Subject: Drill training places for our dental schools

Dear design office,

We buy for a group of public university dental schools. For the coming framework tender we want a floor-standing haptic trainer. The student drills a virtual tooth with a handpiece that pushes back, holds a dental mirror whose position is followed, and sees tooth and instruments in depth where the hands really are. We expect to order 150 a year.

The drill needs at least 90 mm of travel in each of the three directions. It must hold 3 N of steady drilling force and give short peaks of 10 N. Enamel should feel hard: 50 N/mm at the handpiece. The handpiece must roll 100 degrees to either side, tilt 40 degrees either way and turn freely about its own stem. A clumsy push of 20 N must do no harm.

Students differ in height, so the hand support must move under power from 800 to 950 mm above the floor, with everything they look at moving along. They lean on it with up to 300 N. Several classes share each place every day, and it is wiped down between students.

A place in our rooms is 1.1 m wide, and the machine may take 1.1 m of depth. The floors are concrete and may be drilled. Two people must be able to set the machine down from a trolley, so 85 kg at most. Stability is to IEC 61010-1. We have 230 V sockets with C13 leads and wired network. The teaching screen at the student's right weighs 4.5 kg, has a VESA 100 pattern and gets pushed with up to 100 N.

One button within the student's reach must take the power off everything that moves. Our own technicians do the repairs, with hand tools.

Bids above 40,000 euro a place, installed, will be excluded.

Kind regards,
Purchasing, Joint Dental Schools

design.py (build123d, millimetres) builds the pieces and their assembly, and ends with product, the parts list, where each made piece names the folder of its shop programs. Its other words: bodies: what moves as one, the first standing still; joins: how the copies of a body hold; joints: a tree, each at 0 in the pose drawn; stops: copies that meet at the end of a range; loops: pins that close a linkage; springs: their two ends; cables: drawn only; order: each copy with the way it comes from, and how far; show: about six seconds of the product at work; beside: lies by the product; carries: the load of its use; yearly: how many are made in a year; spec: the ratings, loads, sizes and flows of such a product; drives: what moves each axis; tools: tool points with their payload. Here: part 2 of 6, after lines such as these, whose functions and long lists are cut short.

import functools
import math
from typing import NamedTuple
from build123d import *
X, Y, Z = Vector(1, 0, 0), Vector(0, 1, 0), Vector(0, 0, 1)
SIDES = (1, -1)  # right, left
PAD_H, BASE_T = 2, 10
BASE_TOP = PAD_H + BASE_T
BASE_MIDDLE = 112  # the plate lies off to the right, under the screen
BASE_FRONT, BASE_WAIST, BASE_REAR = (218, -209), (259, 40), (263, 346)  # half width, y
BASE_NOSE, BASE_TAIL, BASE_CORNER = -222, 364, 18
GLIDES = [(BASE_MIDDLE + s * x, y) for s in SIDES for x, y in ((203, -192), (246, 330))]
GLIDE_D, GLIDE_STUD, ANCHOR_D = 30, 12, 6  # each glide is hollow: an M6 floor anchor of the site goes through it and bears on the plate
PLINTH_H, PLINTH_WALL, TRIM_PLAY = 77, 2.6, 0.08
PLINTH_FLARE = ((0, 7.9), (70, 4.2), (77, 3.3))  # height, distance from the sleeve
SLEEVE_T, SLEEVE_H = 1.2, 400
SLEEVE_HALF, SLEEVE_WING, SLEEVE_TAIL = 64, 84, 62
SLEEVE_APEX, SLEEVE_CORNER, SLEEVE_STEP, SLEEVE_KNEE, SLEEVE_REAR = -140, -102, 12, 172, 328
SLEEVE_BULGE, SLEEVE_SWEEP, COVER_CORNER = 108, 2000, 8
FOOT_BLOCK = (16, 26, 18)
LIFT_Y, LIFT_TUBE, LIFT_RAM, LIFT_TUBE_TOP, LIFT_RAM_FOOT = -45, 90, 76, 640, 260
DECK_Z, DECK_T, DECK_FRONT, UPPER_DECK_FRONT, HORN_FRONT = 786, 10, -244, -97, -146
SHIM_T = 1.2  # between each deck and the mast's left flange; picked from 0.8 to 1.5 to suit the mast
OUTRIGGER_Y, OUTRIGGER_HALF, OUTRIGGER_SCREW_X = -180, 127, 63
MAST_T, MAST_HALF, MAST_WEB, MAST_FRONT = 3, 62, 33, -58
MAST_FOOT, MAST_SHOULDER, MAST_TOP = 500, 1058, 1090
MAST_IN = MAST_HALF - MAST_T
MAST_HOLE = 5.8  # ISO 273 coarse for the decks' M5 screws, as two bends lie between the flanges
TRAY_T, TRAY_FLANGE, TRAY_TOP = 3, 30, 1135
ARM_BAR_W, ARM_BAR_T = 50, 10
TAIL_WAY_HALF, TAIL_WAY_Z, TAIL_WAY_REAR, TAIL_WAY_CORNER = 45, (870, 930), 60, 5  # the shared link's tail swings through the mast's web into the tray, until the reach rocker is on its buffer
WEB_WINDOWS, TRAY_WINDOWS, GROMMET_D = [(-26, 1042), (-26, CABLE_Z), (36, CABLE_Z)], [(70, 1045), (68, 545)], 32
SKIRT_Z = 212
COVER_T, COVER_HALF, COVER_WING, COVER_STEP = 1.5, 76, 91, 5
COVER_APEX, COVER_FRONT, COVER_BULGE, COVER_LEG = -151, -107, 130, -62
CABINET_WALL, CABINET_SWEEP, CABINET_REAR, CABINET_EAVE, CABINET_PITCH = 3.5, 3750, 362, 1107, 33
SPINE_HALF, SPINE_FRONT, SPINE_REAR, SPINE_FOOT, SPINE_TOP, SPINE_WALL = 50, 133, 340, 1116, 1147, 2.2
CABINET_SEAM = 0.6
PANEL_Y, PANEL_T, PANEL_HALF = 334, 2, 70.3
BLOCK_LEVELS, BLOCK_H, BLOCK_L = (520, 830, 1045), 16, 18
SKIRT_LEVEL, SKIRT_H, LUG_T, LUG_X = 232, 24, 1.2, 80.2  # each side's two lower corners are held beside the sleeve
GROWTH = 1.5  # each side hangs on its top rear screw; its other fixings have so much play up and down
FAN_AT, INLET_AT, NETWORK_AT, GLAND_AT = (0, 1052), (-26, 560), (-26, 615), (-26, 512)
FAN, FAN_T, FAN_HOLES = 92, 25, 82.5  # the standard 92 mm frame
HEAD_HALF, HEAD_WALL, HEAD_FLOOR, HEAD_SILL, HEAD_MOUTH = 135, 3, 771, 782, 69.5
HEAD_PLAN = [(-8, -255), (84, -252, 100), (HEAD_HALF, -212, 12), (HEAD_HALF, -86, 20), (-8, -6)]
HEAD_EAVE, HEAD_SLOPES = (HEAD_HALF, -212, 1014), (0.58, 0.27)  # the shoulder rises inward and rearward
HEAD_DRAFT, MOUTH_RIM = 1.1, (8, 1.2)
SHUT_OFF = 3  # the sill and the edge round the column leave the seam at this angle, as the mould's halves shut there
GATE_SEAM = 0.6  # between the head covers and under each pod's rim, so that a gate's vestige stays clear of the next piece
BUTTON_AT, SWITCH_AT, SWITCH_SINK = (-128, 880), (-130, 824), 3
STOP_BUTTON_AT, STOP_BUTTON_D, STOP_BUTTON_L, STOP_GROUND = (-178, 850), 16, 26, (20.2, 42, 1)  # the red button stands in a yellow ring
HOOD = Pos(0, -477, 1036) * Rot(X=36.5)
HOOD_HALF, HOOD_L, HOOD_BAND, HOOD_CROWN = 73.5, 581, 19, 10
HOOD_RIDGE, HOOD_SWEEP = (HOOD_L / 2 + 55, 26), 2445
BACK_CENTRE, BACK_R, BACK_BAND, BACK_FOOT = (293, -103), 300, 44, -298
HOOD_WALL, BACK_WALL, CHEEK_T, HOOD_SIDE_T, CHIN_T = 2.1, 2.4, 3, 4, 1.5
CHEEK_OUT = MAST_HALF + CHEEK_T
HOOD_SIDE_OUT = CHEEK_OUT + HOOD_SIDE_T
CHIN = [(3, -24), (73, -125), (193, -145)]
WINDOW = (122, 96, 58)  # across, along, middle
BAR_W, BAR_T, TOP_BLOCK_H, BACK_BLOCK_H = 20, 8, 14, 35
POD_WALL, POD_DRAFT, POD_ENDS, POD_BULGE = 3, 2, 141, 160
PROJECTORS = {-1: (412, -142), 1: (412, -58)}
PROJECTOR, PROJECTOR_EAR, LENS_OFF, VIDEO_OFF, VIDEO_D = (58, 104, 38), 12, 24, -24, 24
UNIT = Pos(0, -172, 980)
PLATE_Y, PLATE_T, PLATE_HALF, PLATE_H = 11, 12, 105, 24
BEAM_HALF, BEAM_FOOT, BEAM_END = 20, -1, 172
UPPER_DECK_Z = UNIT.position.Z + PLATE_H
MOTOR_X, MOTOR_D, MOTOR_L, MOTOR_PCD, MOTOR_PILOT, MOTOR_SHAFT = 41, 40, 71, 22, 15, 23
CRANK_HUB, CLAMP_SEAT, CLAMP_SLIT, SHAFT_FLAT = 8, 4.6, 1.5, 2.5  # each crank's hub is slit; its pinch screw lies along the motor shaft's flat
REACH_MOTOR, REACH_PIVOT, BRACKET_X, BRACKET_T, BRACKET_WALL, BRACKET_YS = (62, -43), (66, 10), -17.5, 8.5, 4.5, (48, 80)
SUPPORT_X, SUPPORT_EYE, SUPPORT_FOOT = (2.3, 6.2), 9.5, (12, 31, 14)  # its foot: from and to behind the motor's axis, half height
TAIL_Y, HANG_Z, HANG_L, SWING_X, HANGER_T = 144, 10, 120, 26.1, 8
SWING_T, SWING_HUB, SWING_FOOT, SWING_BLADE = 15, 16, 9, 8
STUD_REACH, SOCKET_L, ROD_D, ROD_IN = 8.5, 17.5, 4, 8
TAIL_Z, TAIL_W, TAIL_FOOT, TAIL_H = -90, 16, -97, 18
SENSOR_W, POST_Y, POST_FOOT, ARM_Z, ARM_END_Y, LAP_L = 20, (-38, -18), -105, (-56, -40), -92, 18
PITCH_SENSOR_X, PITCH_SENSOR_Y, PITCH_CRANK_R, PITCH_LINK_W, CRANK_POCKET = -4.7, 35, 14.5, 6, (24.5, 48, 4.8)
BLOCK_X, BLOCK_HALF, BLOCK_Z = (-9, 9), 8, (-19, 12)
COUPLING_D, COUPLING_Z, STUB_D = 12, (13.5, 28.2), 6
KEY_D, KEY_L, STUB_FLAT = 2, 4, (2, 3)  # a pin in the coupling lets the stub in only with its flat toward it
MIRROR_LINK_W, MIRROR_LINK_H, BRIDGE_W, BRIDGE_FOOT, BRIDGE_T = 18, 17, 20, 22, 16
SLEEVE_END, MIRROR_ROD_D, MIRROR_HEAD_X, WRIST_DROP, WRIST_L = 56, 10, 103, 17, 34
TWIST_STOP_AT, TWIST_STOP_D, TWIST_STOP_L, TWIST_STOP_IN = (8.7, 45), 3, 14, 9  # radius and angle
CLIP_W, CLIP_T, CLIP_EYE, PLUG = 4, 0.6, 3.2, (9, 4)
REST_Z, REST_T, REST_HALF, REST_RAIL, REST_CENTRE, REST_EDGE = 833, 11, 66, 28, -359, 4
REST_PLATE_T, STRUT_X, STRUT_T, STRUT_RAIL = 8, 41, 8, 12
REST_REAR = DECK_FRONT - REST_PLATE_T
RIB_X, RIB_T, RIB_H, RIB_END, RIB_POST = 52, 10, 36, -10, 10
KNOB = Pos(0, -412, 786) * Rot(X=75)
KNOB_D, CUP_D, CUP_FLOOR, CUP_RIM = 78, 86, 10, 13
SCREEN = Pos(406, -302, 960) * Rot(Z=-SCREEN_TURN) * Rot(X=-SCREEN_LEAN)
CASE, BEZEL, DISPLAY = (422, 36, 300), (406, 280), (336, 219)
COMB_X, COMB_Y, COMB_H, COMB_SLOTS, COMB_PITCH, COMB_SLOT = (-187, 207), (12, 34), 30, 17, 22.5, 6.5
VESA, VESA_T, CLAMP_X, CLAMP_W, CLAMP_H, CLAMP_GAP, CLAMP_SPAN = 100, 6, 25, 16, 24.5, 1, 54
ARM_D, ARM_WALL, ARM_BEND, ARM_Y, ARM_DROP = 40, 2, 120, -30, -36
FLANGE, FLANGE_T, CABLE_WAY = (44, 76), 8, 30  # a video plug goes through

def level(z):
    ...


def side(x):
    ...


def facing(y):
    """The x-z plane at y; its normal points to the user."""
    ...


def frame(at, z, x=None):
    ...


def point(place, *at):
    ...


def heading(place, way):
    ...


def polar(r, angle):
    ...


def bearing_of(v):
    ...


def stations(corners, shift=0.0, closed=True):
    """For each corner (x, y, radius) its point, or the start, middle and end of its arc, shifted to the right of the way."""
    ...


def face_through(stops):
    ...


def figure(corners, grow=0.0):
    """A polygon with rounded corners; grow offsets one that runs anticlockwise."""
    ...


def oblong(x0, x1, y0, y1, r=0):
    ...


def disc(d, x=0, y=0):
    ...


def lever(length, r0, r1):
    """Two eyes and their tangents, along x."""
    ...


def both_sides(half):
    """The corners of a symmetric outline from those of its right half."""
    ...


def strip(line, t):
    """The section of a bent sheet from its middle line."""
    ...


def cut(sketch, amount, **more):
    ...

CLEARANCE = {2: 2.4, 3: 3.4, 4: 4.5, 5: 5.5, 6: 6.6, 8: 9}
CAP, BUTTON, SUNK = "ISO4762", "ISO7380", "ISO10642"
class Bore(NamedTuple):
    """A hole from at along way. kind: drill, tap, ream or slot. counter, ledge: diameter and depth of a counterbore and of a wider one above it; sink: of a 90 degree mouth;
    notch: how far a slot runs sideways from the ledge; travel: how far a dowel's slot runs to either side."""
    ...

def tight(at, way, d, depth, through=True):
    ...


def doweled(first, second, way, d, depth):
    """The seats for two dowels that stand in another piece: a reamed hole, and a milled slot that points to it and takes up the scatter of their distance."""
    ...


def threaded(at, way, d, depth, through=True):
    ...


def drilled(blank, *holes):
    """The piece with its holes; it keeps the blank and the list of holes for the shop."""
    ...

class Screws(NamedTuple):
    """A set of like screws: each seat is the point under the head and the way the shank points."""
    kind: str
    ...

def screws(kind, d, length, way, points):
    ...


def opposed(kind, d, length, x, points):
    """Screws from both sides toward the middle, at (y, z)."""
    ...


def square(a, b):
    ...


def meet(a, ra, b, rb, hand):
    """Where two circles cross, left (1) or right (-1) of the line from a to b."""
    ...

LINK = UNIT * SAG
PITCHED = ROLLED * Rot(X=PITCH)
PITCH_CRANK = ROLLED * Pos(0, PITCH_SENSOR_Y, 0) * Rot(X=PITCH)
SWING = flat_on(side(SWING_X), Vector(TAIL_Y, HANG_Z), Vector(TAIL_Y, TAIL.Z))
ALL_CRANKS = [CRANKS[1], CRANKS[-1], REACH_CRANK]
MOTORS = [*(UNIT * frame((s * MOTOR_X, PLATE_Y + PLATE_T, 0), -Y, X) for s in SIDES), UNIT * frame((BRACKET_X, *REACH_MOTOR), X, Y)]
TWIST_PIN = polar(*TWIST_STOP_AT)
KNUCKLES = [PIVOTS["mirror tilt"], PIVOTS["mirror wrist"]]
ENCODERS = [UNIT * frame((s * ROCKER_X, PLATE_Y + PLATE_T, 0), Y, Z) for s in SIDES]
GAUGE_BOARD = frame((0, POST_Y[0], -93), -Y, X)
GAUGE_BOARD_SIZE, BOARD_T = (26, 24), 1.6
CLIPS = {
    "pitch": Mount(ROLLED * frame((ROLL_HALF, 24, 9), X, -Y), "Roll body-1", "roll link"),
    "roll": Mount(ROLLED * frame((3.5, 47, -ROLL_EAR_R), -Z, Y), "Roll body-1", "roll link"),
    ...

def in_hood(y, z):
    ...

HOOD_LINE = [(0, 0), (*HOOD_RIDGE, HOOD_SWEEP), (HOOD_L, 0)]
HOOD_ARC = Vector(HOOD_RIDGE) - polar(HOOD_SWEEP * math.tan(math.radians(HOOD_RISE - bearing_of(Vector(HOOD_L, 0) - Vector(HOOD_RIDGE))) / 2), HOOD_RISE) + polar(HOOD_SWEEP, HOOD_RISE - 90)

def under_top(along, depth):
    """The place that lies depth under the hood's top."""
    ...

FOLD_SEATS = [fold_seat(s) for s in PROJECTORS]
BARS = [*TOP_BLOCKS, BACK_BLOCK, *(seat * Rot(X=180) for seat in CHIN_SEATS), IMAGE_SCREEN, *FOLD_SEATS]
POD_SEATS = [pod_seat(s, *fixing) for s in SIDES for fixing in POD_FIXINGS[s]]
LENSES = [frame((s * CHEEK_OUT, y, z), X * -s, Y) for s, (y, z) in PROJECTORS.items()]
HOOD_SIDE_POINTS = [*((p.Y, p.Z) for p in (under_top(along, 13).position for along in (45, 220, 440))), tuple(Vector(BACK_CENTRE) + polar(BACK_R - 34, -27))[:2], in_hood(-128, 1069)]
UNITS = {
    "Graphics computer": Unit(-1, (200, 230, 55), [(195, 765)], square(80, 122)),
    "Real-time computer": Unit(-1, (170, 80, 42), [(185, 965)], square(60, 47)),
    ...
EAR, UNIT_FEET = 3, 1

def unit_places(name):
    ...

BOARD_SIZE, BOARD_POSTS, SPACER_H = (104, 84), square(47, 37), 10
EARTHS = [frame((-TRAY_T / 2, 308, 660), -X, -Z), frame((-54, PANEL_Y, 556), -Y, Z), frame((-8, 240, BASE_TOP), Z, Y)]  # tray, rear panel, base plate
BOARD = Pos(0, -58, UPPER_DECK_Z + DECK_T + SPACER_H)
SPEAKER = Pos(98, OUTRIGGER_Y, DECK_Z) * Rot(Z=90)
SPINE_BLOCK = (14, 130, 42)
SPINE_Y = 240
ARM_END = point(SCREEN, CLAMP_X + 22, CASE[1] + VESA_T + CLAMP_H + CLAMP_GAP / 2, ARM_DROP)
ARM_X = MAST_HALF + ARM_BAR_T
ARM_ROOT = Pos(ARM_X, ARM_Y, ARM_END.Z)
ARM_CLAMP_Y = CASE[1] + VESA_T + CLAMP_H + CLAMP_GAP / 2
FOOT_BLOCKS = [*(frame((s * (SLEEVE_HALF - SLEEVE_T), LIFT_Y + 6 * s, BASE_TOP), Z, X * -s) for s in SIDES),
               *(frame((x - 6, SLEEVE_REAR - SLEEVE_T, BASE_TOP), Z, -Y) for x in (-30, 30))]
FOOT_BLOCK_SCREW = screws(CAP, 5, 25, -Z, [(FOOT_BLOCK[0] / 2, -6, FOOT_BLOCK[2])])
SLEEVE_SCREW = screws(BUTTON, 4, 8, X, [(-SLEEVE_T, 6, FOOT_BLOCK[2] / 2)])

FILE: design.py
LIFT_FOOT_SCREWS = screws(SUNK, 8, 25, Z, [(x, LIFT_Y + y, PAD_H) for x, y in square(30, 30)])
LIFT_TOP_SCREWS = screws(SUNK, 8, 25, -Z, [(x, LIFT_Y + y, DECK_Z + DECK_T) for x, y in square(24, 24)])
DECK_LEVELS, ARM_BAR_YS = (DECK_Z + DECK_T / 2, UPPER_DECK_Z + DECK_T / 2), (ARM_Y - 16, ARM_Y + 16)
DECK_SCREWS, UPPER_DECK_SCREWS = (opposed(CAP, 5, 16, MAST_HALF, [(y, z) for y in (*ARM_BAR_YS, 16)]).some(lambda at: at.X < 0 or at.Y > 0) for z in DECK_LEVELS)
ARM_BAR_SCREWS = screws(SUNK, 5, 25, -X, [(ARM_X, y, z) for z in DECK_LEVELS for y in ARM_BAR_YS])
COVER_SCREWS = opposed(BUTTON, 4, 10, COVER_HALF, [(y, DECK_Z + DECK_T / 2) for y in (-76, -92)])
HEAD_SCREW_X, EAR_SCREW_X = 62, 114
HEAD_SCREWS = screws(BUTTON, 4, 25, Z, [(s * HEAD_SCREW_X, y, HEAD_FLOOR) for s in SIDES for y in (-140, -200)])
EAR_SCREWS = screws(BUTTON, 4, 12, Z, [(s * EAR_SCREW_X, OUTRIGGER_Y, HEAD_FLOOR + (EAR_SCREW_X - HEAD_SCREW_X) * math.tan(math.radians(HEAD_DRAFT))) for s in SIDES])
SPACER_L, EAR_SPACER_L = DECK_Z - HEAD_WALL - HEAD_FLOOR, round(DECK_Z - BAR_T - HEAD_WALL - EAR_SCREWS.seats[0][0].Z)
OUTRIGGER_SCREWS = screws(CAP, 4, 16, -Z, [(s * OUTRIGGER_SCREW_X, OUTRIGGER_Y, DECK_Z + DECK_T) for s in SIDES])
HOOD_SCREWS = opposed(BUTTON, 5, 12, CHEEK_OUT, [(y, DECK_LEVELS[1]) for y in (-68, -104, -139)])
HOOD_DOWEL_D, HOOD_DOWEL_L, HOOD_DOWEL_IN = 5, 12, 8
HOOD_DOWELS = [frame((s * MAST_HALF, y, DECK_LEVELS[1]), X * s) for s in SIDES for y in (-128, -79)]
TRAY_SCREWS = screws(BUTTON, 5, 10, -Y, [(18, MAST_WEB + MAST_T + TRAY_T, z) for z in (512, 658, 810, 1075)])
PANEL_SCREWS = screws(BUTTON, 4, 8, -Y, [(18, PANEL_Y + PANEL_T, z) for z in (530, 680, 830, 980)])
SIDE_STUDS, STUD_D, STUD_L = [Vector(s * 50, MAST_WEB, z) for s in SIDES for z in BLOCK_LEVELS], 4, 8
SKIRT_STUDS, SKIRT_STUD_D, SKIRT_STUD_L = [Vector(s * LUG_X, COVER_STEP - COVER_T, SKIRT_LEVEL) for s in SIDES], 3, 6
SKIRT_SCREWS = screws(BUTTON, 3, 10, -Y, [(s * 66, PANEL_Y + PANEL_T, SKIRT_LEVEL) for s in SIDES])
SKIRT_BLOCKS = [frame((0, 0, SKIRT_LEVEL), Z * s, X * s) for s in SIDES]
REAR_BLOCK_SCREWS = screws(BUTTON, 4, 12, -Y, [(s * 62, PANEL_Y + PANEL_T, z) for s in SIDES for z in BLOCK_LEVELS])
FRONT_BLOCKS = [frame((0, 0, z), Z * s, X * s) for s in SIDES for z in BLOCK_LEVELS]
SPINE_SCREWS = screws(BUTTON, 4, 12, X, [(-TRAY_T / 2, SPINE_Y + y, SPINE_FOOT - 7) for y in (-50, 50)])
UNIT_SCREWS = Screws(BUTTON, 3, 6, [(point(place, x, y, EAR), heading(place, -Z)) for name, unit in UNITS.items() for place in unit_places(name) for x, y in unit.ears])
FAN_SCREWS = screws(BUTTON, 4, 35, -Y, [(FAN_AT[0] + x, PANEL_Y + PANEL_T, FAN_AT[1] + z) for x, z in square(FAN_HOLES / 2, FAN_HOLES / 2)])
EARTH_STUDS = Screws(BUTTON, 4, 10, [(point(place, 0, 0, -t), heading(place, Z)) for place, t in zip(EARTHS, (TRAY_T, PANEL_T))])
EARTH_SCREW = screws(BUTTON, 4, 8, -Z, [point(EARTHS[2], 0, 0, 1)])
BOARD_SCREWS = screws(BUTTON, 3, 6, -Z, [point(BOARD, x, y, BOARD_T) for x, y in BOARD_POSTS])
SPEAKER_SCREWS = screws(CAP, 3, 10, -Z, [point(SPEAKER, 0, y, EAR) for y in (-24, 24)])
ARM_SCREWS = screws(CAP, 6, 16, -X, [(FLANGE_T, y, z) for y, z in square(12, 29)])
VESA_SCREWS = screws(CAP, 4, 12, -Y, [(x, CASE[1] + VESA_T, z) for x, z in square(VESA / 2, VESA / 2)])
CLAMP_SCREWS = screws(CAP, 6, 35, -Y, [(x, ARM_CLAMP_Y + CLAMP_GAP / 2 + CLAMP_H, ARM_DROP + z) for x, z in square(CLAMP_X, CLAMP_SPAN / 2)])
SADDLE_SCREWS = screws(SUNK, 6, 16, Y, [(x, CASE[1], ARM_DROP + z) for x, z in square(CLAMP_X, CLAMP_SPAN / 2)])
COMB_MIDDLE = sum(COMB_X) / 2
COMB_SCREWS = screws(CAP, 4, 16, Z, [(COMB_MIDDLE + k * COMB_PITCH, sum(COMB_Y) / 2, -CASE[2] / 2 - 10) for k in (-6.5, 6.5)])
REST_PLATE_SCREWS = screws(BUTTON, 5, 20, Y, [(s * 61, REST_REAR, DECK_Z + DECK_T / 2) for s in SIDES])
RIBS = [Pos(s * RIB_X, 0, 0) for s in SIDES]
REST_SCREW = screws(CAP, 4, 30, -Y, [(0, DECK_FRONT + RIB_POST, REST_Z + REST_T / 2)])
RIB_SCREW = screws(SUNK, 5, 20, Z, [(0, y, DECK_Z) for y in (-220, -160, -72, -30)])
STRUTS = [Pos(s * (STRUT_X + STRUT_T / 2), 0, 0) for s in SIDES]
STRUT_END_SCREW = screws(SUNK, 4, 16, -Y, [(0, DECK_FRONT, REST_Z - STRUT_RAIL / 2)])
STRUT_TOP_SCREW = screws(CAP, 3, 16, Z, [(0, -274, REST_Z - STRUT_RAIL)])
CUP_SCREWS = opposed(BUTTON, 3, 16, STRUT_X + STRUT_T, [(y, -CUP_FLOOR / 2) for y in (-5, 5)])
KNOB_SCREWS = screws(BUTTON, 3, 16, Z, [(0, y, -CUP_FLOOR) for y in (-25, 25)])
BAR_SCREW = opposed(SUNK, 3, 10, CHEEK_OUT, [(y, -BAR_T / 2) for y in (-5.5, 5.5)])
BLOCK_SCREW = screws(CAP, 4, 16, Z, [(x, 0, -BAR_T) for x in (-12, 12)])
CHIN_SCREW = screws(BUTTON, 4, 8, -Z, [(x, 0, CHIN_T) for x in (-45, 45)])
HOOD_SIDE_SCREWS = opposed(SUNK, 3, 8, HOOD_SIDE_OUT, HOOD_SIDE_POINTS)
POD_SCREW = Screws(SUNK, 3, 10, [(point(Pos(-POD_WALL, 0, 0) * Rot(Y=POD_DRAFT), 0, 0, 7), heading(Rot(Y=POD_DRAFT), X))])
PROJECTOR_SCREW = screws(BUTTON, 3, 6, Z, [(x, y, -EAR) for x, y in square(PROJECTOR[1] / 2 + PROJECTOR_EAR / 2, 12)])
BEAM_SCREWS = screws(CAP, 6, 20, -Z, [(x, 142 + y, PLATE_H + DECK_T) for x, y in square(11, 21)])
BEAM_DOWELS = [Vector(0, y, PLATE_H) for y in (108, 163)]
PLATE_SCREWS = screws(CAP, 4, 16, Y, [(x, PLATE_Y + 4.5, 11.5 + z) for x, z in square(11, 6.5)])
PLATE_DOWELS = [Vector(0, PLATE_Y + PLATE_T, z) for z in (5, 18)]
MOTOR_HOLES = [tuple(polar(MOTOR_PCD / 2, 45 + 90 * k))[:2] for k in range(4)]
MOTOR_SCREW = screws(CAP, 3, 8, -Z, [(x, y, 3) for x, y in MOTOR_HOLES])
REACH_MOTOR_SEAT = 2.7
REACH_MOTOR_SCREW = screws(BUTTON, 3, 8, -Z, [(x, y, REACH_MOTOR_SEAT) for x, y in MOTOR_HOLES])
BRACKET_FACE, SUPPORT_SINK = BRACKET_X + BRACKET_T, 6
SUPPORT_SCREW = screws(CAP, 4, 16, -X, [(SUPPORT_X[1] - SUPPORT_SINK, REACH_MOTOR[0] + 25, REACH_MOTOR[1] - 1)])
SUPPORT_DOWELS = [Vector(BRACKET_FACE, REACH_MOTOR[0] + y, REACH_MOTOR[1] + z) for y, z in ((16.5, -10), (27, 10))]
BRACKET_SCREWS = screws(CAP, 4, 30, -Z, [(BRACKET_X + BRACKET_T / 2, y, PLATE_H - 4.5) for y in BRACKET_YS])
SPRING_BLOCK_H = 15
SPRING_BLOCK_SCREWS = screws(CAP, 3, 20, -Z, [(-3, y, PLATE_H + SPRING_BLOCK_H) for y in (47, 54)])
ENCODER_SCREW = screws(CAP, 3, 6, -Z, [(x, 0, 2) for x in (-15, 15)])
HANGER_SCREWS = screws(CAP, 3, 14, X, [(-BEAM_HALF - HANGER_T, TAIL_Y + y, HANG_Z) for y in (-13, 13)])
CRANK_SCREW = screws(CAP, 3, 10, Y, [(-SHAFT_FLAT - 1.55, -CLAMP_SEAT, 0)])
TAIL_SCREWS = screws(CAP, 5, 25, -Z, [(0, -3.5, TAIL_FOOT + TAIL_H)])
TAIL_DOWELS = [Vector(0, y, TAIL_FOOT) for y in (-11, 6)]
LAP = Vector(0, ARM_END_Y + LAP_L / 2, sum(ARM_Z) / 2)
NOSE_SCREW = screws(CAP, 4, 12, X, [LAP - X * (SENSOR_W / 2 - 4.2)])
NOSE_DOWELS = [LAP + Vector(0, 5.5, 4.5) * s for s in SIDES]
GAUGE_BOARD_SCREWS = screws(CAP, 2, 5, -Z, [(x, -6.5, BOARD_T) for x in (-7.5, 7.5)])
CLIP_SCREW = screws(CAP, 2, 4, -Z, [(0, CLIP_EYE, CLIP_T)])
WASHER = (2.2, 5, 0.3)  # ISO 7089 M2
KNUCKLE_SCREW = screws(CAP, 2, 4, -Z, [(0, 0, WASHER[2])])
BRIDGE_SCREWS = screws(CAP, 5, 25, -Z, [(s * BRIDGE_FOOT, PLATE_Y + PLATE_T / 2, PLATE_H + BRIDGE_T) for s in SIDES])
THUMB_SCREW = frame((0, STUB_D / 2, COUPLING_Z[1] - 3.5), Y)
DOG_D, DOG_L, STUB_L = 2, 2, 7
HANDLE_KEY = frame((0, -STUB_FLAT[0] - 0.05, COUPLING_Z[1] - STUB_L + STUB_FLAT[1] / 2), -Y)
PITCH_PINS = [place * frame((BLOCK_X[0], 0, -PITCH_CRANK_R), -X) for place in (PITCHED, PITCH_CRANK)]
TWIST_STOP = frame((TWIST_STOP_IN - SLEEVE_END, TWIST_PIN.X, TWIST_PIN.Y), -X)
SWING_L = HANG_L - SOCKET_L
SWING_SCREW = screws(CAP, ROD_D, 16, X, [(SWING_L - SWING_FOOT, 0, 0)])
GLAND = frame((GLAND_AT[0], PANEL_Y + PANEL_T, GLAND_AT[1]), Y, X)
STOP_BUTTON = frame((-HEAD_HALF, *STOP_BUTTON_AT), -X, Y)

FIXINGS = {
    "Lift foot screw": LIFT_FOOT_SCREWS, "Lift top screw": LIFT_TOP_SCREWS,
    "Foot block screw": FOOT_BLOCK_SCREW.within(*FOOT_BLOCKS), "Sleeve screw": SLEEVE_SCREW.within(*FOOT_BLOCKS),
    "Deck screw": DECK_SCREWS, "Upper deck screw": UPPER_DECK_SCREWS, "Cover screw": COVER_SCREWS, "Arm bar screw": ARM_BAR_SCREWS, "Head cover screw": HEAD_SCREWS, "Ear screw": EAR_SCREWS, "Outrigger screw": OUTRIGGER_SCREWS,
    "Hood screw": HOOD_SCREWS, "Tray screw": TRAY_SCREWS, "Panel screw": PANEL_SCREWS,
    "Rear block screw": REAR_BLOCK_SCREWS, "Skirt screw": SKIRT_SCREWS, "Spine screw": SPINE_SCREWS, "Unit screw": UNIT_SCREWS, "Fan screw": FAN_SCREWS,
    "Board screw": BOARD_SCREWS, "Speaker screw": SPEAKER_SCREWS, "Earth screw": EARTH_SCREW, "Earth stud": EARTH_STUDS, "Arm screw": ARM_SCREWS.within(ARM_ROOT),
    "VESA screw": VESA_SCREWS.within(SCREEN), "Clamp screw": CLAMP_SCREWS.within(SCREEN), "Saddle screw": SADDLE_SCREWS.within(SCREEN), "Strip screw": COMB_SCREWS.within(SCREEN),
    "Rest plate screw": REST_PLATE_SCREWS, "Rest screw": REST_SCREW.within(*RIBS), "Rib screw": RIB_SCREW.within(*RIBS), "Strut end screw": STRUT_END_SCREW.within(*STRUTS),
    "Strut top screw": STRUT_TOP_SCREW.within(*STRUTS), "Cup screw": CUP_SCREWS.within(KNOB), "Knob screw": KNOB_SCREWS.within(KNOB),
    "Bar screw": BAR_SCREW.within(*BARS).within(HOOD), "Hood block screw": BLOCK_SCREW.within(*BARS[:3]).within(HOOD),
    "Chin screw": CHIN_SCREW.within(*BARS[3:5]).within(HOOD), "Hood side screw": HOOD_SIDE_SCREWS.within(HOOD),
    "Projector screw": PROJECTOR_SCREW.within(*LENSES).within(HOOD), "Fold screw": BLOCK_SCREW.within(*FOLD_SEATS).within(HOOD), "Pod screw": POD_SCREW.within(*POD_SEATS).within(HOOD),
    "Beam screw": BEAM_SCREWS.within(UNIT), "Cross plate screw": PLATE_SCREWS.within(UNIT), "Motor screw": MOTOR_SCREW.within(*MOTORS[:2]),
    "Reach motor screw": REACH_MOTOR_SCREW.within(MOTORS[2]), "Support screw": SUPPORT_SCREW.within(UNIT),
    "Bracket screw": BRACKET_SCREWS.within(UNIT), "Spring block screw": SPRING_BLOCK_SCREWS.within(UNIT), "Encoder screw": ENCODER_SCREW.within(*ENCODERS), "Hanger screw": HANGER_SCREWS.within(UNIT),
    "Crank screw": CRANK_SCREW.within(*ALL_CRANKS), "Swing screw": SWING_SCREW.within(SWING), "Tail screw": TAIL_SCREWS.within(LINK), "Nose screw": NOSE_SCREW.within(LINK),
    "Gauge board screw": GAUGE_BOARD_SCREWS.within(LINK * GAUGE_BOARD), "Bridge screw": BRIDGE_SCREWS.within(UNIT),
    "Knuckle screw": KNUCKLE_SCREW.within(*(pivot.tail for pivot in KNUCKLES)), "Clip screw": CLIP_SCREW.within(*(clip.place for clip in CLIPS.values())),
}


# ---------------------------------------------------------------- base, plinth and sleeve

def make_base_plate():
    right = [Vector(BASE_MIDDLE + x, y) for x, y in (BASE_FRONT, BASE_WAIST, BASE_REAR)]
    left = [Vector(2 * BASE_MIDDLE - p.X, p.Y) for p in right]
    with BuildPart() as p:
        with BuildSketch(level(PAD_H)) as plan:
            with BuildLine():
                ThreePointArc(left[0], (BASE_MIDDLE, BASE_NOSE), right[0])
                ThreePointArc(*right)
                ThreePointArc(right[2], (BASE_MIDDLE, BASE_TAIL), left[2])
                ThreePointArc(*left[::-1])
            make_face()
            fillet(plan.vertices(), BASE_CORNER)
        extrude(amount=BASE_T)
    return drilled(p.part, LIFT_FOOT_SCREWS.clear(BASE_T), FOOT_BLOCK_SCREW.within(*FOOT_BLOCKS).tapped(FOOT_BLOCK[2], BASE_T), EARTH_SCREW.tapped(1, BASE_T),
                   *(threaded((x, y, BASE_TOP), -Z, GLIDE_STUD, BASE_T) for x, y in GLIDES))


SLEEVE_PLAN = both_sides([(0, SLEEVE_APEX - 0.7, SLEEVE_BULGE + 0.6), (SLEEVE_HALF, SLEEVE_CORNER - 0.3, COVER_CORNER + SLEEVE_T), (SLEEVE_HALF, SLEEVE_STEP, 10),
                          (SLEEVE_WING, SLEEVE_STEP, 2.4), (SLEEVE_WING, SLEEVE_KNEE, SLEEVE_SWEEP), (SLEEVE_TAIL, SLEEVE_REAR, 7.2)])


def plinth_form(flare, inset):
    with BuildPart() as p:
        loft([level(z) * figure(SLEEVE_PLAN, grow - inset) for z, grow in flare], ruled=True)
    return p.part


def make_plinth():
    with BuildPart() as p:
        add(plinth_form(PLINTH_FLARE, 0))
        add(plinth_form(PLINTH_FLARE, PLINTH_WALL), mode=Mode.SUBTRACT)
    return p.part


def middle_line(half):
    """A symmetric sheet's middle line, from the left edge round the front to the right one."""
    return [(-c[0], *c[1:]) for c in half[::-1] if c[0]] + half


SLEEVE_FRONT_LINE = middle_line([(0, SLEEVE_APEX, SLEEVE_BULGE), (SLEEVE_HALF - SLEEVE_T / 2, SLEEVE_CORNER, COVER_CORNER + SLEEVE_T / 2),
                                 (SLEEVE_HALF - SLEEVE_T / 2, SLEEVE_STEP + SLEEVE_T / 2, 1.5 * SLEEVE_T),
                                 (SLEEVE_WING - 1.5 * SLEEVE_T, SLEEVE_STEP + SLEEVE_T / 2, 1.5 * SLEEVE_T), (SLEEVE_WING - 1.5 * SLEEVE_T, SLEEVE_STEP + 18)])
SLEEVE_SIDE_LINE = [(SLEEVE_WING - SLEEVE_T / 2, SLEEVE_STEP + 2.5), (SLEEVE_WING - SLEEVE_T / 2, SLEEVE_KNEE, SLEEVE_SWEEP),
                    (SLEEVE_TAIL - SLEEVE_T / 2, SLEEVE_REAR - SLEEVE_T / 2, 6.6), (0.05, SLEEVE_REAR - SLEEVE_T / 2)]
SLEEVE = Pos(0, 0, BASE_TOP + SLEEVE_H / 2)


def make_sleeve_front():
    with BuildPart() as p:
        extrude(strip(SLEEVE_FRONT_LINE, SLEEVE_T), SLEEVE_H / 2, both=True)
    return drilled(p.part, SLEEVE_SCREW.within(*(SLEEVE.inverse() * f for f in FOOT_BLOCKS[:2])).clear(SLEEVE_T))


def make_sleeve_side():
    """Serves on both sides, turned over; the spare hole hangs it for coating."""
    foot = SLEEVE.inverse() * FOOT_BLOCKS[3]
    with BuildPart() as p:
        extrude(strip(SLEEVE_SIDE_LINE, SLEEVE_T), SLEEVE_H / 2, both=True)
    return drilled(p.part, SLEEVE_SCREW.within(foot, Pos(0, 0, SLEEVE_H - FOOT_BLOCK[2]) * foot).clear(SLEEVE_T))


def make_foot_block():
    deep, wide, high = FOOT_BLOCK
    with BuildPart() as p:
        extrude(oblong(0, deep, -wide / 2, wide / 2, 1), high)
    return drilled(p.part, FOOT_BLOCK_SCREW.clear(high), SLEEVE_SCREW.tapped(SLEEVE_T))


# ---------------------------------------------------------------- frame

def shimmed(half):
    """A deck's outline, which leaves room for the shim on the left."""
    return figure([(x + SHIM_T * (x == -MAST_IN), *more) for x, *more in both_sides(half)])


def edge_threads(fixing):
    return [bore for s in SIDES for bore in fixing.some(lambda at: at.X * s > 0).tapped(MAST_T + SHIM_T * (s < 0))]


def make_deck():
    wide, neck = COVER_HALF - COVER_T, HEAD_MOUTH - 0.5
    with BuildPart() as p:
        extrude(level(DECK_Z) * shimmed([(neck, DECK_FRONT, 2), (neck, -118, 5), (wide, -102, 5), (wide, MAST_FRONT - 4, 2), (MAST_IN, MAST_FRONT - 4, 2), (MAST_IN, MAST_WEB - 1, 4)]), DECK_T)
        cut(level(DECK_Z) * oblong(-38, 38, -176, -108, 12), DECK_T)
        cut(level(DECK_Z) * disc(20, 0, LIFT_Y), DECK_T)
    return drilled(p.part, LIFT_TOP_SCREWS.clear(DECK_T), edge_threads(DECK_SCREWS), COVER_SCREWS.tapped(COVER_T), REST_PLATE_SCREWS.tapped(REST_PLATE_T),
                   ARM_BAR_SCREWS.some(lambda at: at.Z < ARM_END.Z).tapped(ARM_BAR_T + MAST_T), RIB_SCREW.within(*RIBS).clear(DECK_T),
                   HEAD_SCREWS.tapped(DECK_Z - HEAD_FLOOR, DECK_T), OUTRIGGER_SCREWS.clear(DECK_T))


def make_outrigger():
    """Bears the head covers near their outer walls, and the speaker."""
    with BuildPart() as p:
        extrude(level(DECK_Z) * oblong(-OUTRIGGER_HALF, OUTRIGGER_HALF, OUTRIGGER_Y - BAR_W / 2, OUTRIGGER_Y + BAR_W / 2), -BAR_T)
    return drilled(p.part, OUTRIGGER_SCREWS.tapped(DECK_T, BAR_T), SPEAKER_SCREWS.tapped(EAR, BAR_T), EAR_SCREWS.tapped(DECK_Z - BAR_T - EAR_SCREWS.seats[0][0].Z, BAR_T))


def make_upper_deck():
    """Its two horns carry the hood."""
    horn = MAST_HALF - 16
    with BuildPart() as p:
        extrude(level(UPPER_DECK_Z) * shimmed([(30, UPPER_DECK_FRONT, 6), (horn, -112, 6), (horn, HORN_FRONT, 2), (MAST_HALF, HORN_FRONT, 2), (MAST_HALF, MAST_FRONT - 2, 1), (MAST_IN, MAST_FRONT - 2, 1),
                                               (MAST_IN, MAST_WEB - 1, 4), (36, MAST_WEB - 1, 2), (36, 4, 8)]), DECK_T)
    return drilled(p.part, edge_threads(UPPER_DECK_SCREWS), HOOD_SCREWS.tapped(CHEEK_T), BEAM_SCREWS.within(UNIT).clear(DECK_T), BOARD_SCREWS.tapped(BOARD_T + SPACER_H, DECK_T),
                   ARM_BAR_SCREWS.some(lambda at: at.Z > ARM_END.Z).tapped(ARM_BAR_T + MAST_T), doweled(*(point(UNIT, at + Z * DECK_T) for at in BEAM_DOWELS), -Z, 4, DECK_T),
                   *(tight(dowel.position, heading(dowel, -Z), HOOD_DOWEL_D, HOOD_DOWEL_IN + 0.5, False) for dowel in HOOD_DOWELS))


def make_deck_shim():
    with BuildPart() as p:
        extrude(side(-MAST_IN) * oblong(MAST_FRONT + 4, MAST_WEB - 9, -DECK_T / 2, DECK_T / 2, 1), SHIM_T)
    return drilled(p.part, DECK_SCREWS.some(lambda at: at.X < 0).within(Pos(0, 0, -DECK_LEVELS[0])).clear(SHIM_T, below=MAST_T))


MAST_LINE = [(s * (MAST_HALF - MAST_T / 2), *rest) for s, rest in ((-1, (MAST_FRONT,)), (-1, (MAST_WEB + MAST_T / 2, 1.5 * MAST_T)), (1, (MAST_WEB + MAST_T / 2, 1.5 * MAST_T)), (1, (MAST_FRONT,)))]

def make_mast():
    with BuildPart() as p:
        extrude(level(MAST_FOOT) * strip(MAST_LINE, MAST_T), MAST_TOP - MAST_FOOT)
        cut(Plane.YZ * figure([(MAST_FRONT - 9, MAST_FOOT - 9), (-8, MAST_FOOT - 9), (-8, 660, 40), (MAST_FRONT - 9, 778)]), MAST_HALF + 1, both=True)
        cut([facing(MAST_WEB) * disc(GROMMET_D, *at) for at in WEB_WINDOWS], -MAST_T)
        cut(facing(MAST_WEB) * oblong(-TAIL_WAY_HALF, TAIL_WAY_HALF, *TAIL_WAY_Z, TAIL_WAY_CORNER), -MAST_T)
        cut(side(MAST_IN) * disc(CABLE_WAY, ARM_Y, ARM_END.Z), MAST_T)
        for s in SIDES:  # the flanges end under the hood's cheeks
            cut(side(s * (MAST_IN - 7)) * figure([(MAST_FRONT - 2, MAST_SHOULDER - 38), (-40, MAST_SHOULDER, 6), (40, MAST_SHOULDER), (40, MAST_TOP + 9), (MAST_FRONT - 2, MAST_TOP + 9)]), s * 12)
    return drilled(p.part, [Bore(at, way, MAST_HOLE, MAST_T) for at, way in DECK_SCREWS.seats + UPPER_DECK_SCREWS.seats], TRAY_SCREWS.clinched(TRAY_T, MAST_T),
                   ARM_BAR_SCREWS._replace(kind=CAP).clear(MAST_T, below=ARM_BAR_T), [Bore(at, Y, STUD_D, MAST_T) for at in SIDE_STUDS])


def make_arm_bar():
    """Carries the screen arm's moment to both decks."""
    low, high = DECK_LEVELS
    with BuildPart() as p:
        extrude(side(MAST_HALF) * oblong(ARM_Y - ARM_BAR_W / 2, ARM_Y + ARM_BAR_W / 2, low - 10, high + 10, 3), ARM_BAR_T)
        cut(side(MAST_HALF) * disc(CABLE_WAY, ARM_Y, ARM_END.Z), ARM_BAR_T)
    return drilled(p.part, ARM_BAR_SCREWS.clear(ARM_BAR_T), ARM_SCREWS.within(ARM_ROOT).tapped(FLANGE_T, ARM_BAR_T))


TRAY_FRONT = MAST_WEB + MAST_T + TRAY_T / 2
TRAY_LINE = [(TRAY_FLANGE, TRAY_FRONT), (0, TRAY_FRONT, 2 * TRAY_T), (0, PANEL_Y - TRAY_T / 2, 2 * TRAY_T), (TRAY_FLANGE, PANEL_Y - TRAY_T / 2)]


def make_tray():
    with BuildPart() as p:
        extrude(level(MAST_FOOT) * strip(TRAY_LINE, TRAY_T), TRAY_TOP - MAST_FOOT)
        for near, far, z in ((SPINE_Y - 64, MAST_WEB, MAST_TOP), (SPINE_Y + 64, PANEL_Y + 5, FAN_AT[1] - FAN / 2 - 8)):
            cut(side(-TRAY_T) * figure([(far, z), (near, z, 6), (near, TRAY_TOP + 5), (far, TRAY_TOP + 5)]), TRAY_FLANGE + 2 * TRAY_T)
        cut([Plane.YZ * disc(GROMMET_D, *at) for at in TRAY_WINDOWS], TRAY_T, both=True)
        cut(facing(TRAY_FRONT) * disc(GROMMET_D + 6, *WEB_WINDOWS[-1]), TRAY_T, both=True)
        cut(side(-TRAY_T) * oblong(MAST_WEB - TAIL_WAY_CORNER, TAIL_WAY_REAR, *TAIL_WAY_Z, TAIL_WAY_CORNER), TRAY_FLANGE + 2 * TRAY_T)
    return drilled(p.part, TRAY_SCREWS.clear(TRAY_T), SPINE_SCREWS.clear(TRAY_T), PANEL_SCREWS.clinched(PANEL_T, TRAY_T), UNIT_SCREWS.tapped(EAR, TRAY_T),
                   EARTH_STUDS.clear(TRAY_T)[:1], [Bore(Vector(at.X, PANEL_Y, at.Z), way, 10, TRAY_T) for at, way in TRAY_SCREWS.seats[:-1]])  # the driver's way to the tray's screws


# ---------------------------------------------------------------- column cover and cabinet

COVER_LINE = middle_line([(0, COVER_APEX, COVER_BULGE), (COVER_HALF - COVER_T / 2, COVER_FRONT, COVER_CORNER + COVER_T / 2),
                          (COVER_HALF - COVER_T / 2, COVER_STEP - COVER_T / 2, 1.5 * COVER_T), (COVER_WING, COVER_STEP - COVER_T / 2)])


def flange_outline(grow=0):
    w, h = FLANGE[0] / 2 + grow, FLANGE[1] / 2 + grow
    return oblong(-w, w, -h, h, 8 + grow)


def make_column_cover():
    sill, ear, top = DECK_Z - 2, DECK_Z + DECK_T + 4, CABINET_EAVE + 5
    with BuildPart() as p:
        extrude(level(SKIRT_Z) * strip(COVER_LINE, COVER_T), top - SKIRT_Z)
        cut(Plane.YZ * figure([(COVER_APEX, sill), (COVER_FRONT + 9, sill), (COVER_FRONT + 9, ear, 3), (COVER_LEG, ear, 3), (COVER_LEG, top - 22), (-8, top), (-8, top + 5), (COVER_APEX, top + 5)]), COVER_WING, both=True)
        for s in SIDES:
            cut(facing(COVER_STEP + 1) * figure([(s * (COVER_WING - 9), top), (s * COVER_WING, CABINET_EAVE - 1), (s * (COVER_WING + 1), top + 1)]), COVER_T + 2)
        cut(side(COVER_HALF - 3) * Pos(ARM_Y, ARM_END.Z) * flange_outline(1.5), 4)
    return drilled(p.part, COVER_SCREWS.clear(COVER_T), [Bore(at, Y, SKIRT_STUD_D, COVER_T) for at in SKIRT_STUDS])


CABINET_AXIS = Axis((COVER_WING - CABINET_SWEEP, COVER_STEP, 0), Z)


def cabinet_form(inset, past=0):
    """The right side's outer or inner face, as a solid from the spine outward."""
    section = figure([(20, SKIRT_Z - 40), (COVER_WING, SKIRT_Z - 40), (COVER_WING, CABINET_EAVE, 6), (20, CABINET_EAVE + (COVER_WING - 20) * math.tan(math.radians(CABINET_PITCH)))], -inset)
    with BuildPart() as p:
        revolve((facing(COVER_STEP) * section).rotate(CABINET_AXIS, -1), CABINET_AXIS, 8)
        extrude(level(SKIRT_Z - past) * oblong(SPINE_HALF + 0.5 - past, COVER_WING + 5, COVER_STEP + CABINET_SEAM - past, CABINET_REAR + past), 1000, mode=Mode.INTERSECT)
    return p.part


EAVE_TRIMS = [[(0, CABINET_EAVE + 5.5), (SPINE_FRONT - 4, CABINET_EAVE + 5.5, 6.5), (SPINE_FRONT - 4, SPINE_TOP), (0, SPINE_TOP)],  # for the hood
              [(CABINET_REAR + 2, CABINET_EAVE - 4), (CABINET_REAR + 2, SPINE_TOP), (PANEL_Y - 18, SPINE_TOP)]]


def make_right_side():
    with BuildPart() as p:
        add(cabinet_form(0))
        add(cabinet_form(CABINET_WALL, 2), mode=Mode.SUBTRACT)
        cut([Plane.YZ * figure(trim) for trim in EAVE_TRIMS], COVER_WING)
    return p.part


def make_left_side():
    with BuildPart() as p:
        add(mirror_of(make_right_side()))
    return p.part


def mirror_of(part):
    return part.mirror(Plane.YZ)


def side_block(inner, y0, high=BLOCK_H):
    """A block that is bonded to the cabinet's side in a fixture; it serves on the left turned over."""
    with BuildPart() as p:
        with BuildSketch(level(-high / 2)):
            add(oblong(inner, COVER_WING, y0, y0 + BLOCK_L))
            add(disc(2 * (CABINET_SWEEP - CABINET_WALL - 0.05), COVER_WING - CABINET_SWEEP, COVER_STEP), mode=Mode.INTERSECT)
        extrude(amount=high)
    return p.part


def upright_slot(d, x, z=0):
    r = CLEARANCE[d] / 2
    return Pos(x, z - GROWTH) * Rot(Z=90) * lever(2 * GROWTH, r, r)


def make_front_block():
    """Slides onto a stud of the mast, so that a side comes off from the rear."""
    with BuildPart() as p:
        add(side_block(44, MAST_WEB + MAST_T))
        cut(facing(MAST_WEB + MAST_T) * upright_slot(STUD_D, SIDE_STUDS[0].X), MAST_T - STUD_L - 1)
    return p.part


def make_rear_block():
    return drilled(side_block(56, PANEL_Y - BLOCK_L), REAR_BLOCK_SCREWS.within(FRONT_BLOCKS[0].inverse()).tapped(PANEL_T)[:1])


def make_skirt_block():
    """Its slanted face clears the sleeve."""
    inner, front = SLEEVE_TAIL + 1, PANEL_Y - BLOCK_L
    with BuildPart() as p:
        add(side_block(inner, front, SKIRT_H))
        cut(figure([(inner, front + 9), (inner, front), (inner + 4.5, front)]), SKIRT_H, both=True)
    return drilled(p.part, SKIRT_SCREWS.within(SKIRT_BLOCKS[0].inverse()).tapped(PANEL_T)[:1])


LUG_BACK = COVER_WING - CABINET_WALL - 0.1 - LUG_T / 2
LUG_LINE = [(COVER_HALF, COVER_STEP + LUG_T / 2), (LUG_BACK, COVER_STEP + LUG_T / 2, 1.5 * LUG_T), (LUG_BACK, COVER_STEP + 22)]


def make_skirt_lug():
    """Bonded to the side's lower front corner; it slides onto a stud of the column cover."""
    with BuildPart() as p:
        extrude(strip(LUG_LINE, LUG_T), SKIRT_H / 2, both=True)
        cut(facing(COVER_STEP) * upright_slot(SKIRT_STUD_D, LUG_X), -LUG_T)
    return p.part


def spine_form(inset, past=0):
    plan, high = both_sides([(SPINE_HALF, SPINE_FRONT - 30), (SPINE_HALF, SPINE_REAR, 22)]), SPINE_TOP - SPINE_FOOT
    with BuildPart() as p:
        loft([level(SPINE_FOOT - past) * figure(plan, 0.05 * past - inset), level(SPINE_TOP - inset) * figure(plan, -0.05 * (high - inset) - inset)])
        fillet([e for e in p.edges().group_by(Axis.Z)[-1] if e.center().Y > SPINE_FRONT], 8 - inset)
        split(bisect_by=facing(SPINE_FRONT - past), keep=Keep.BOTTOM)
    return p.part


def make_spine():
    with BuildPart() as p:
        add(spine_form(0))
        add(spine_form(SPINE_WALL, 2), mode=Mode.SUBTRACT)
    return p.part


def make_spine_block():
    wide, long, high = SPINE_BLOCK
    with BuildPart() as p:
        extrude(side(TRAY_T / 2) * oblong(SPINE_Y - long / 2, SPINE_Y + long / 2, SPINE_TOP - SPINE_WALL - high, SPINE_TOP - SPINE_WALL - 0.05), wide)
    return drilled(p.part, SPINE_SCREWS.tapped(TRAY_T, wide))


INLET_CUT, NETWORK_CUT = (28, 48), (15, 20)  # IEC 60320 C14 module, keystone


def make_rear_panel():
    with BuildPart() as p:
        with BuildSketch(facing(PANEL_Y + PANEL_T)):
            add(figure(both_sides([(PANEL_HALF, SKIRT_Z, 3), (PANEL_HALF, CABINET_EAVE - 4, 3), (SPINE_HALF + 2, SPINE_FOOT - 0.5, 3)])))
            for s in SIDES:
                with Locations((s * 34, 440)), GridLocations(0, 10, 1, 9):
                    SlotOverall(48, 4, mode=Mode.SUBTRACT)
            for z in range(-35, 36, 7):
                long = round(math.sqrt((FAN / 2 - 2) ** 2 - z ** 2)) - 2
                with Locations((FAN_AT[0], FAN_AT[1] + z)), GridLocations(long + 4, 0, 2, 1):
                    SlotOverall(long, 4, mode=Mode.SUBTRACT)
            for at, size in ((INLET_AT, INLET_CUT), (NETWORK_AT, NETWORK_CUT)):
                with Locations(at):
                    Rectangle(*size, mode=Mode.SUBTRACT)
            with Locations(GLAND_AT):
                Circle(6.2, mode=Mode.SUBTRACT)
            add([upright_slot(fixing.d, at.X, at.Z) for fixing in (REAR_BLOCK_SCREWS, SKIRT_SCREWS) for at, _ in fixing.seats if at.Z < BLOCK_LEVELS[-1]], mode=Mode.SUBTRACT)
        extrude(amount=PANEL_T)
    return drilled(p.part, PANEL_SCREWS.clear(PANEL_T), REAR_BLOCK_SCREWS.some(lambda at: at.Z == BLOCK_LEVELS[-1]).clear(PANEL_T), FAN_SCREWS.clear(PANEL_T), EARTH_STUDS.clear(PANEL_T)[1:])



BUTTON_CUT, SWITCH_CUT = 19.2, (22.2, 48.2)


def head_form(inset, switches=False):
    """The right half's outer or inner face as a solid; the left half has two recesses more."""
    roof = Plane(HEAD_EAVE, z_dir=(HEAD_SLOPES[0], -HEAD_SLOPES[1], 1)).offset(-inset)
    floor = Plane((HEAD_SCREW_X, 0, HEAD_FLOOR), z_dir=(-math.tan(math.radians(HEAD_DRAFT)), 0, 1)).offset(inset)
    with BuildPart() as p:
        extrude(level(HEAD_FLOOR - 20) * figure(HEAD_PLAN, -inset), 450)
        split(bisect_by=roof, keep=Keep.BOTTOM)
        split(bisect_by=floor, keep=Keep.TOP)
        ends = [p.faces().sort_by(Axis.Z)[k] for k in (0, -1)]
        fillet([e for f in ends for e in f.edges() if e.center().X > 0], 6 - inset)
        split(bisect_by=Plane.YZ, keep=Keep.TOP)
        if switches:
            (y, z), sink = SWITCH_AT, HEAD_HALF - SWITCH_SINK - inset
            for small, large in ((disc(27 + 2 * inset, *BUTTON_AT), disc(31 + 2 * inset, *BUTTON_AT)),
                                 [oblong(y - w - inset, y + w + inset, z - w - 13 - inset, z + w + 13 + inset, w - 12 + inset) for w in (16, 18)]):
                loft([side(sink) * small, side(sink + SWITCH_SINK + 0.5) * large], mode=Mode.SUBTRACT)
    return p.part


def column_room():
    """The right half of the column cover's outline, 1 mm clear of it; its bow runs out straight toward the seam."""
    corner, step = COVER_LINE[-3:-1]
    flank = bearing_of(Vector(corner[:2]) - Y * COVER_APEX)
    centre = Y * (COVER_APEX + COVER_BULGE / math.cos(math.radians(flank)))
    bow = centre + polar(COVER_BULGE / math.cos(math.radians(flank - SHUT_OFF) / 2), (flank + SHUT_OFF) / 2 - 90)
    start = bow - polar(COVER_HALF, SHUT_OFF)
    return face_through([*stations([(start.X, start.Y), (bow.X, bow.Y, COVER_BULGE), corner, step[:2]], COVER_T / 2 + 1, False), (Vector(start.X, step[1]),)])


def head_openings():
    """The room that the head leaves for its mouth and for the column."""
    sill = HEAD_SILL - 2 * HEAD_MOUTH * math.tan(math.radians(SHUT_OFF))
    with BuildPart() as p:
        extrude(facing(80) * figure([(-HEAD_MOUTH, sill), (HEAD_MOUTH, HEAD_SILL), (HEAD_MOUTH, HEAD_FLOOR + 450), (-HEAD_MOUTH, HEAD_FLOOR + 450)]), 400)
        extrude(level(HEAD_FLOOR - 50) * column_room(), 75)
        extrude(level(HEAD_FLOOR - 50) * figure([(-HEAD_MOUTH, COVER_LEG - 9), (COVER_HALF + 1, COVER_LEG - 3), (COVER_HALF + 1, 80), (-HEAD_MOUTH, 80)]), 500)
    return p.part


def mouth_rim():
    """The raised border round the mouth."""
    (wide, proud), foot, top = MOUTH_RIM, HEAD_FLOOR + 6, HEAD_EAVE[2] + 16
    with BuildPart() as p:
        extrude(facing(DECK_FRONT) * figure([(0, foot - 1), (HEAD_MOUTH + wide, foot + 0.5, 8), (HEAD_MOUTH + wide, top), (0, top + 5)]), 20)
        extrude(level(HEAD_FLOOR) * figure(HEAD_PLAN, proud), 450, mode=Mode.INTERSECT)
    return p.part


def head_shell(switches):
    with BuildPart() as p:
        add(head_form(0, switches))
        add(mouth_rim())
        add(head_form(HEAD_WALL, switches), mode=Mode.SUBTRACT)
        add(head_openings(), mode=Mode.SUBTRACT)
        split(bisect_by=side(GATE_SEAM / 2), keep=Keep.TOP)
        if switches:
            (y, z), (w, h) = SWITCH_AT, SWITCH_CUT
            cut([side(HEAD_HALF - 10) * f for f in (disc(BUTTON_CUT, *BUTTON_AT), disc(STOP_BUTTON_D + 0.2, *STOP_BUTTON_AT), oblong(y - w / 2, y + w / 2, z - h / 2, z + h / 2, 1))], 10)
    return p.part


def make_right_head_cover():
    return drilled(head_shell(False), *(fixing.some(lambda at: at.X > 0).clear(HEAD_WALL) for fixing in (HEAD_SCREWS, EAR_SCREWS)))


def make_left_head_cover():
    return drilled(mirror_of(head_shell(True)), *(fixing.some(lambda at: at.X < 0).clear(HEAD_WALL) for fixing in (HEAD_SCREWS, EAR_SCREWS)))


# ---------------------------------------------------------------- hood

def top_line(depth):
    return stations(HOOD_LINE, depth, False)


def hood_top_form(inset, past=0):
    foot, rise = -HOOD_BAND - past, HOOD_RIDGE[1]
    sweep = math.degrees(math.atan(2 * HOOD_CROWN / HOOD_HALF))
    plan = [(-HOOD_HALF, -2, 6.5), (HOOD_HALF, -2, 6.5), (HOOD_HALF, HOOD_L, 7), (0, HOOD_L + HOOD_HALF * math.tan(math.radians(sweep)), 240), (-HOOD_HALF, HOOD_L, 7)]
    lean = math.tan(math.radians(2.6))
    long = [(-20, -20 * HOOD_RIDGE[1] / HOOD_RIDGE[0]), HOOD_LINE[1], (2 * HOOD_L - HOOD_RIDGE[0], -HOOD_RIDGE[1])]
    with BuildPart() as p:
        loft([level(z) * figure(plan, -inset - lean * (z + HOOD_BAND)) for z in (foot, rise)])
        extrude(Plane.YZ * face_through([*stations(long, inset, False), (Vector(long[2][0], -90),), (Vector(long[0][0], -90),)]), HOOD_HALF + 5, both=True, mode=Mode.INTERSECT)
        rim = [e for f in p.faces() if f.normal_at().Z > 0.9 for e in f.edges()]
        fillet([e for e in rim if abs(e.center().X) > 5 or not 20 < e.center().Y < HOOD_L - 20], 4 - inset)
    return p.part


WINDOW_SEAT = under_top(WINDOW[2], HOOD_WALL)


def make_hood_top():
    with BuildPart() as p:
        add(hood_top_form(0))
        add(hood_top_form(HOOD_WALL, 2), mode=Mode.SUBTRACT)
        cut(Plane.YZ * face_through([*top_line(HOOD_BAND + 0.2), (Vector(HOOD_L, -40),), (Vector(0, -40),)]), HOOD_HALF + 5, both=True)
        cut(level(-10) * oblong(-WINDOW[0] / 2, WINDOW[0] / 2, WINDOW[2] - WINDOW[1] / 2, WINDOW[2] + WINDOW[1] / 2, 3.5), 30)
    return p.part


BACK_AXIS = Axis((0, *BACK_CENTRE), X)


def hood_back_form(inset, past=0):
    crown = both_sides([(HOOD_HALF - 1 + 0.07 * (BACK_R - 20), 20), (HOOD_HALF - 1, BACK_R, 5), (0, BACK_R + 2 * HOOD_CROWN, 240)])
    with BuildPart() as p:
        revolve((Pos(0, *BACK_CENTRE) * figure(crown, -inset)).rotate(BACK_AXIS, -70), BACK_AXIS, 125)
        extrude(level(BACK_FOOT - past) * oblong(-100, 100, 480 - past, 700), -BACK_FOOT - HOOD_BAND - 1 + 2 * past, mode=Mode.INTERSECT)
    return p.part


def make_hood_back():
    with BuildPart() as p:
        add(hood_back_form(0))
        add(hood_back_form(BACK_WALL, 2), mode=Mode.SUBTRACT)
        cut(Plane.YZ * disc(2 * (BACK_R - BACK_BAND), *BACK_CENTRE), HOOD_HALF + 9, both=True)
    return p.part


def make_top_block():
    with BuildPart() as p:
        extrude(oblong(-22, 22, -BAR_W / 2, BAR_W / 2, 2), TOP_BLOCK_H - 0.05)
    return drilled(p.part, BLOCK_SCREW.tapped(BAR_T))


def make_back_block():
    with BuildPart() as p:
        extrude(facing(6) * face_through([(Vector(-20, 0),), (Vector(20, 0),), tuple(Vector(0, BACK_BLOCK_H - 0.2 - 238) + polar(238, 90 + a) for a in (-4.8, 0, 4.8))]), 12)
    return drilled(p.part, BLOCK_SCREW.tapped(BAR_T))


def hood_outline(depth, chin, rear, foot):
    """The outline of a side or cheek: depth under the top, chin inside the chin's middle line, and the rear arc's radius."""
    top, centre = top_line(depth), Vector(BACK_CENTRE)
    peak = meet(HOOD_ARC, HOOD_SWEEP - depth, centre, rear, 1)
    peak = peak if peak.X > HOOD_ARC.X else meet(HOOD_ARC, HOOD_SWEEP - depth, centre, rear, -1)
    ridge = (top[1][0], HOOD_ARC + ((top[1][0] + peak) / 2 - HOOD_ARC).normalized() * (HOOD_SWEEP - depth), peak)
    jaw = stations([CHIN[0], (*CHIN[1], 4), CHIN[2]], -chin, False)
    back = (centre + polar(rear, -38), centre + polar(rear, -10), peak)
    return face_through([(Vector(jaw[0][0].X + 0.5, -depth),), *jaw, *[(Vector(in_hood(*at)),) for at in foot], back, ridge[::-1]])


def projector_window(s, grow):
    (y, z), (_, long, high) = PROJECTORS[s], PROJECTOR
    return oblong(y - long / 2 - PROJECTOR_EAR - grow, y + long / 2 + PROJECTOR_EAR + grow, z - high / 2 - grow, z + high / 2 + grow, 4)
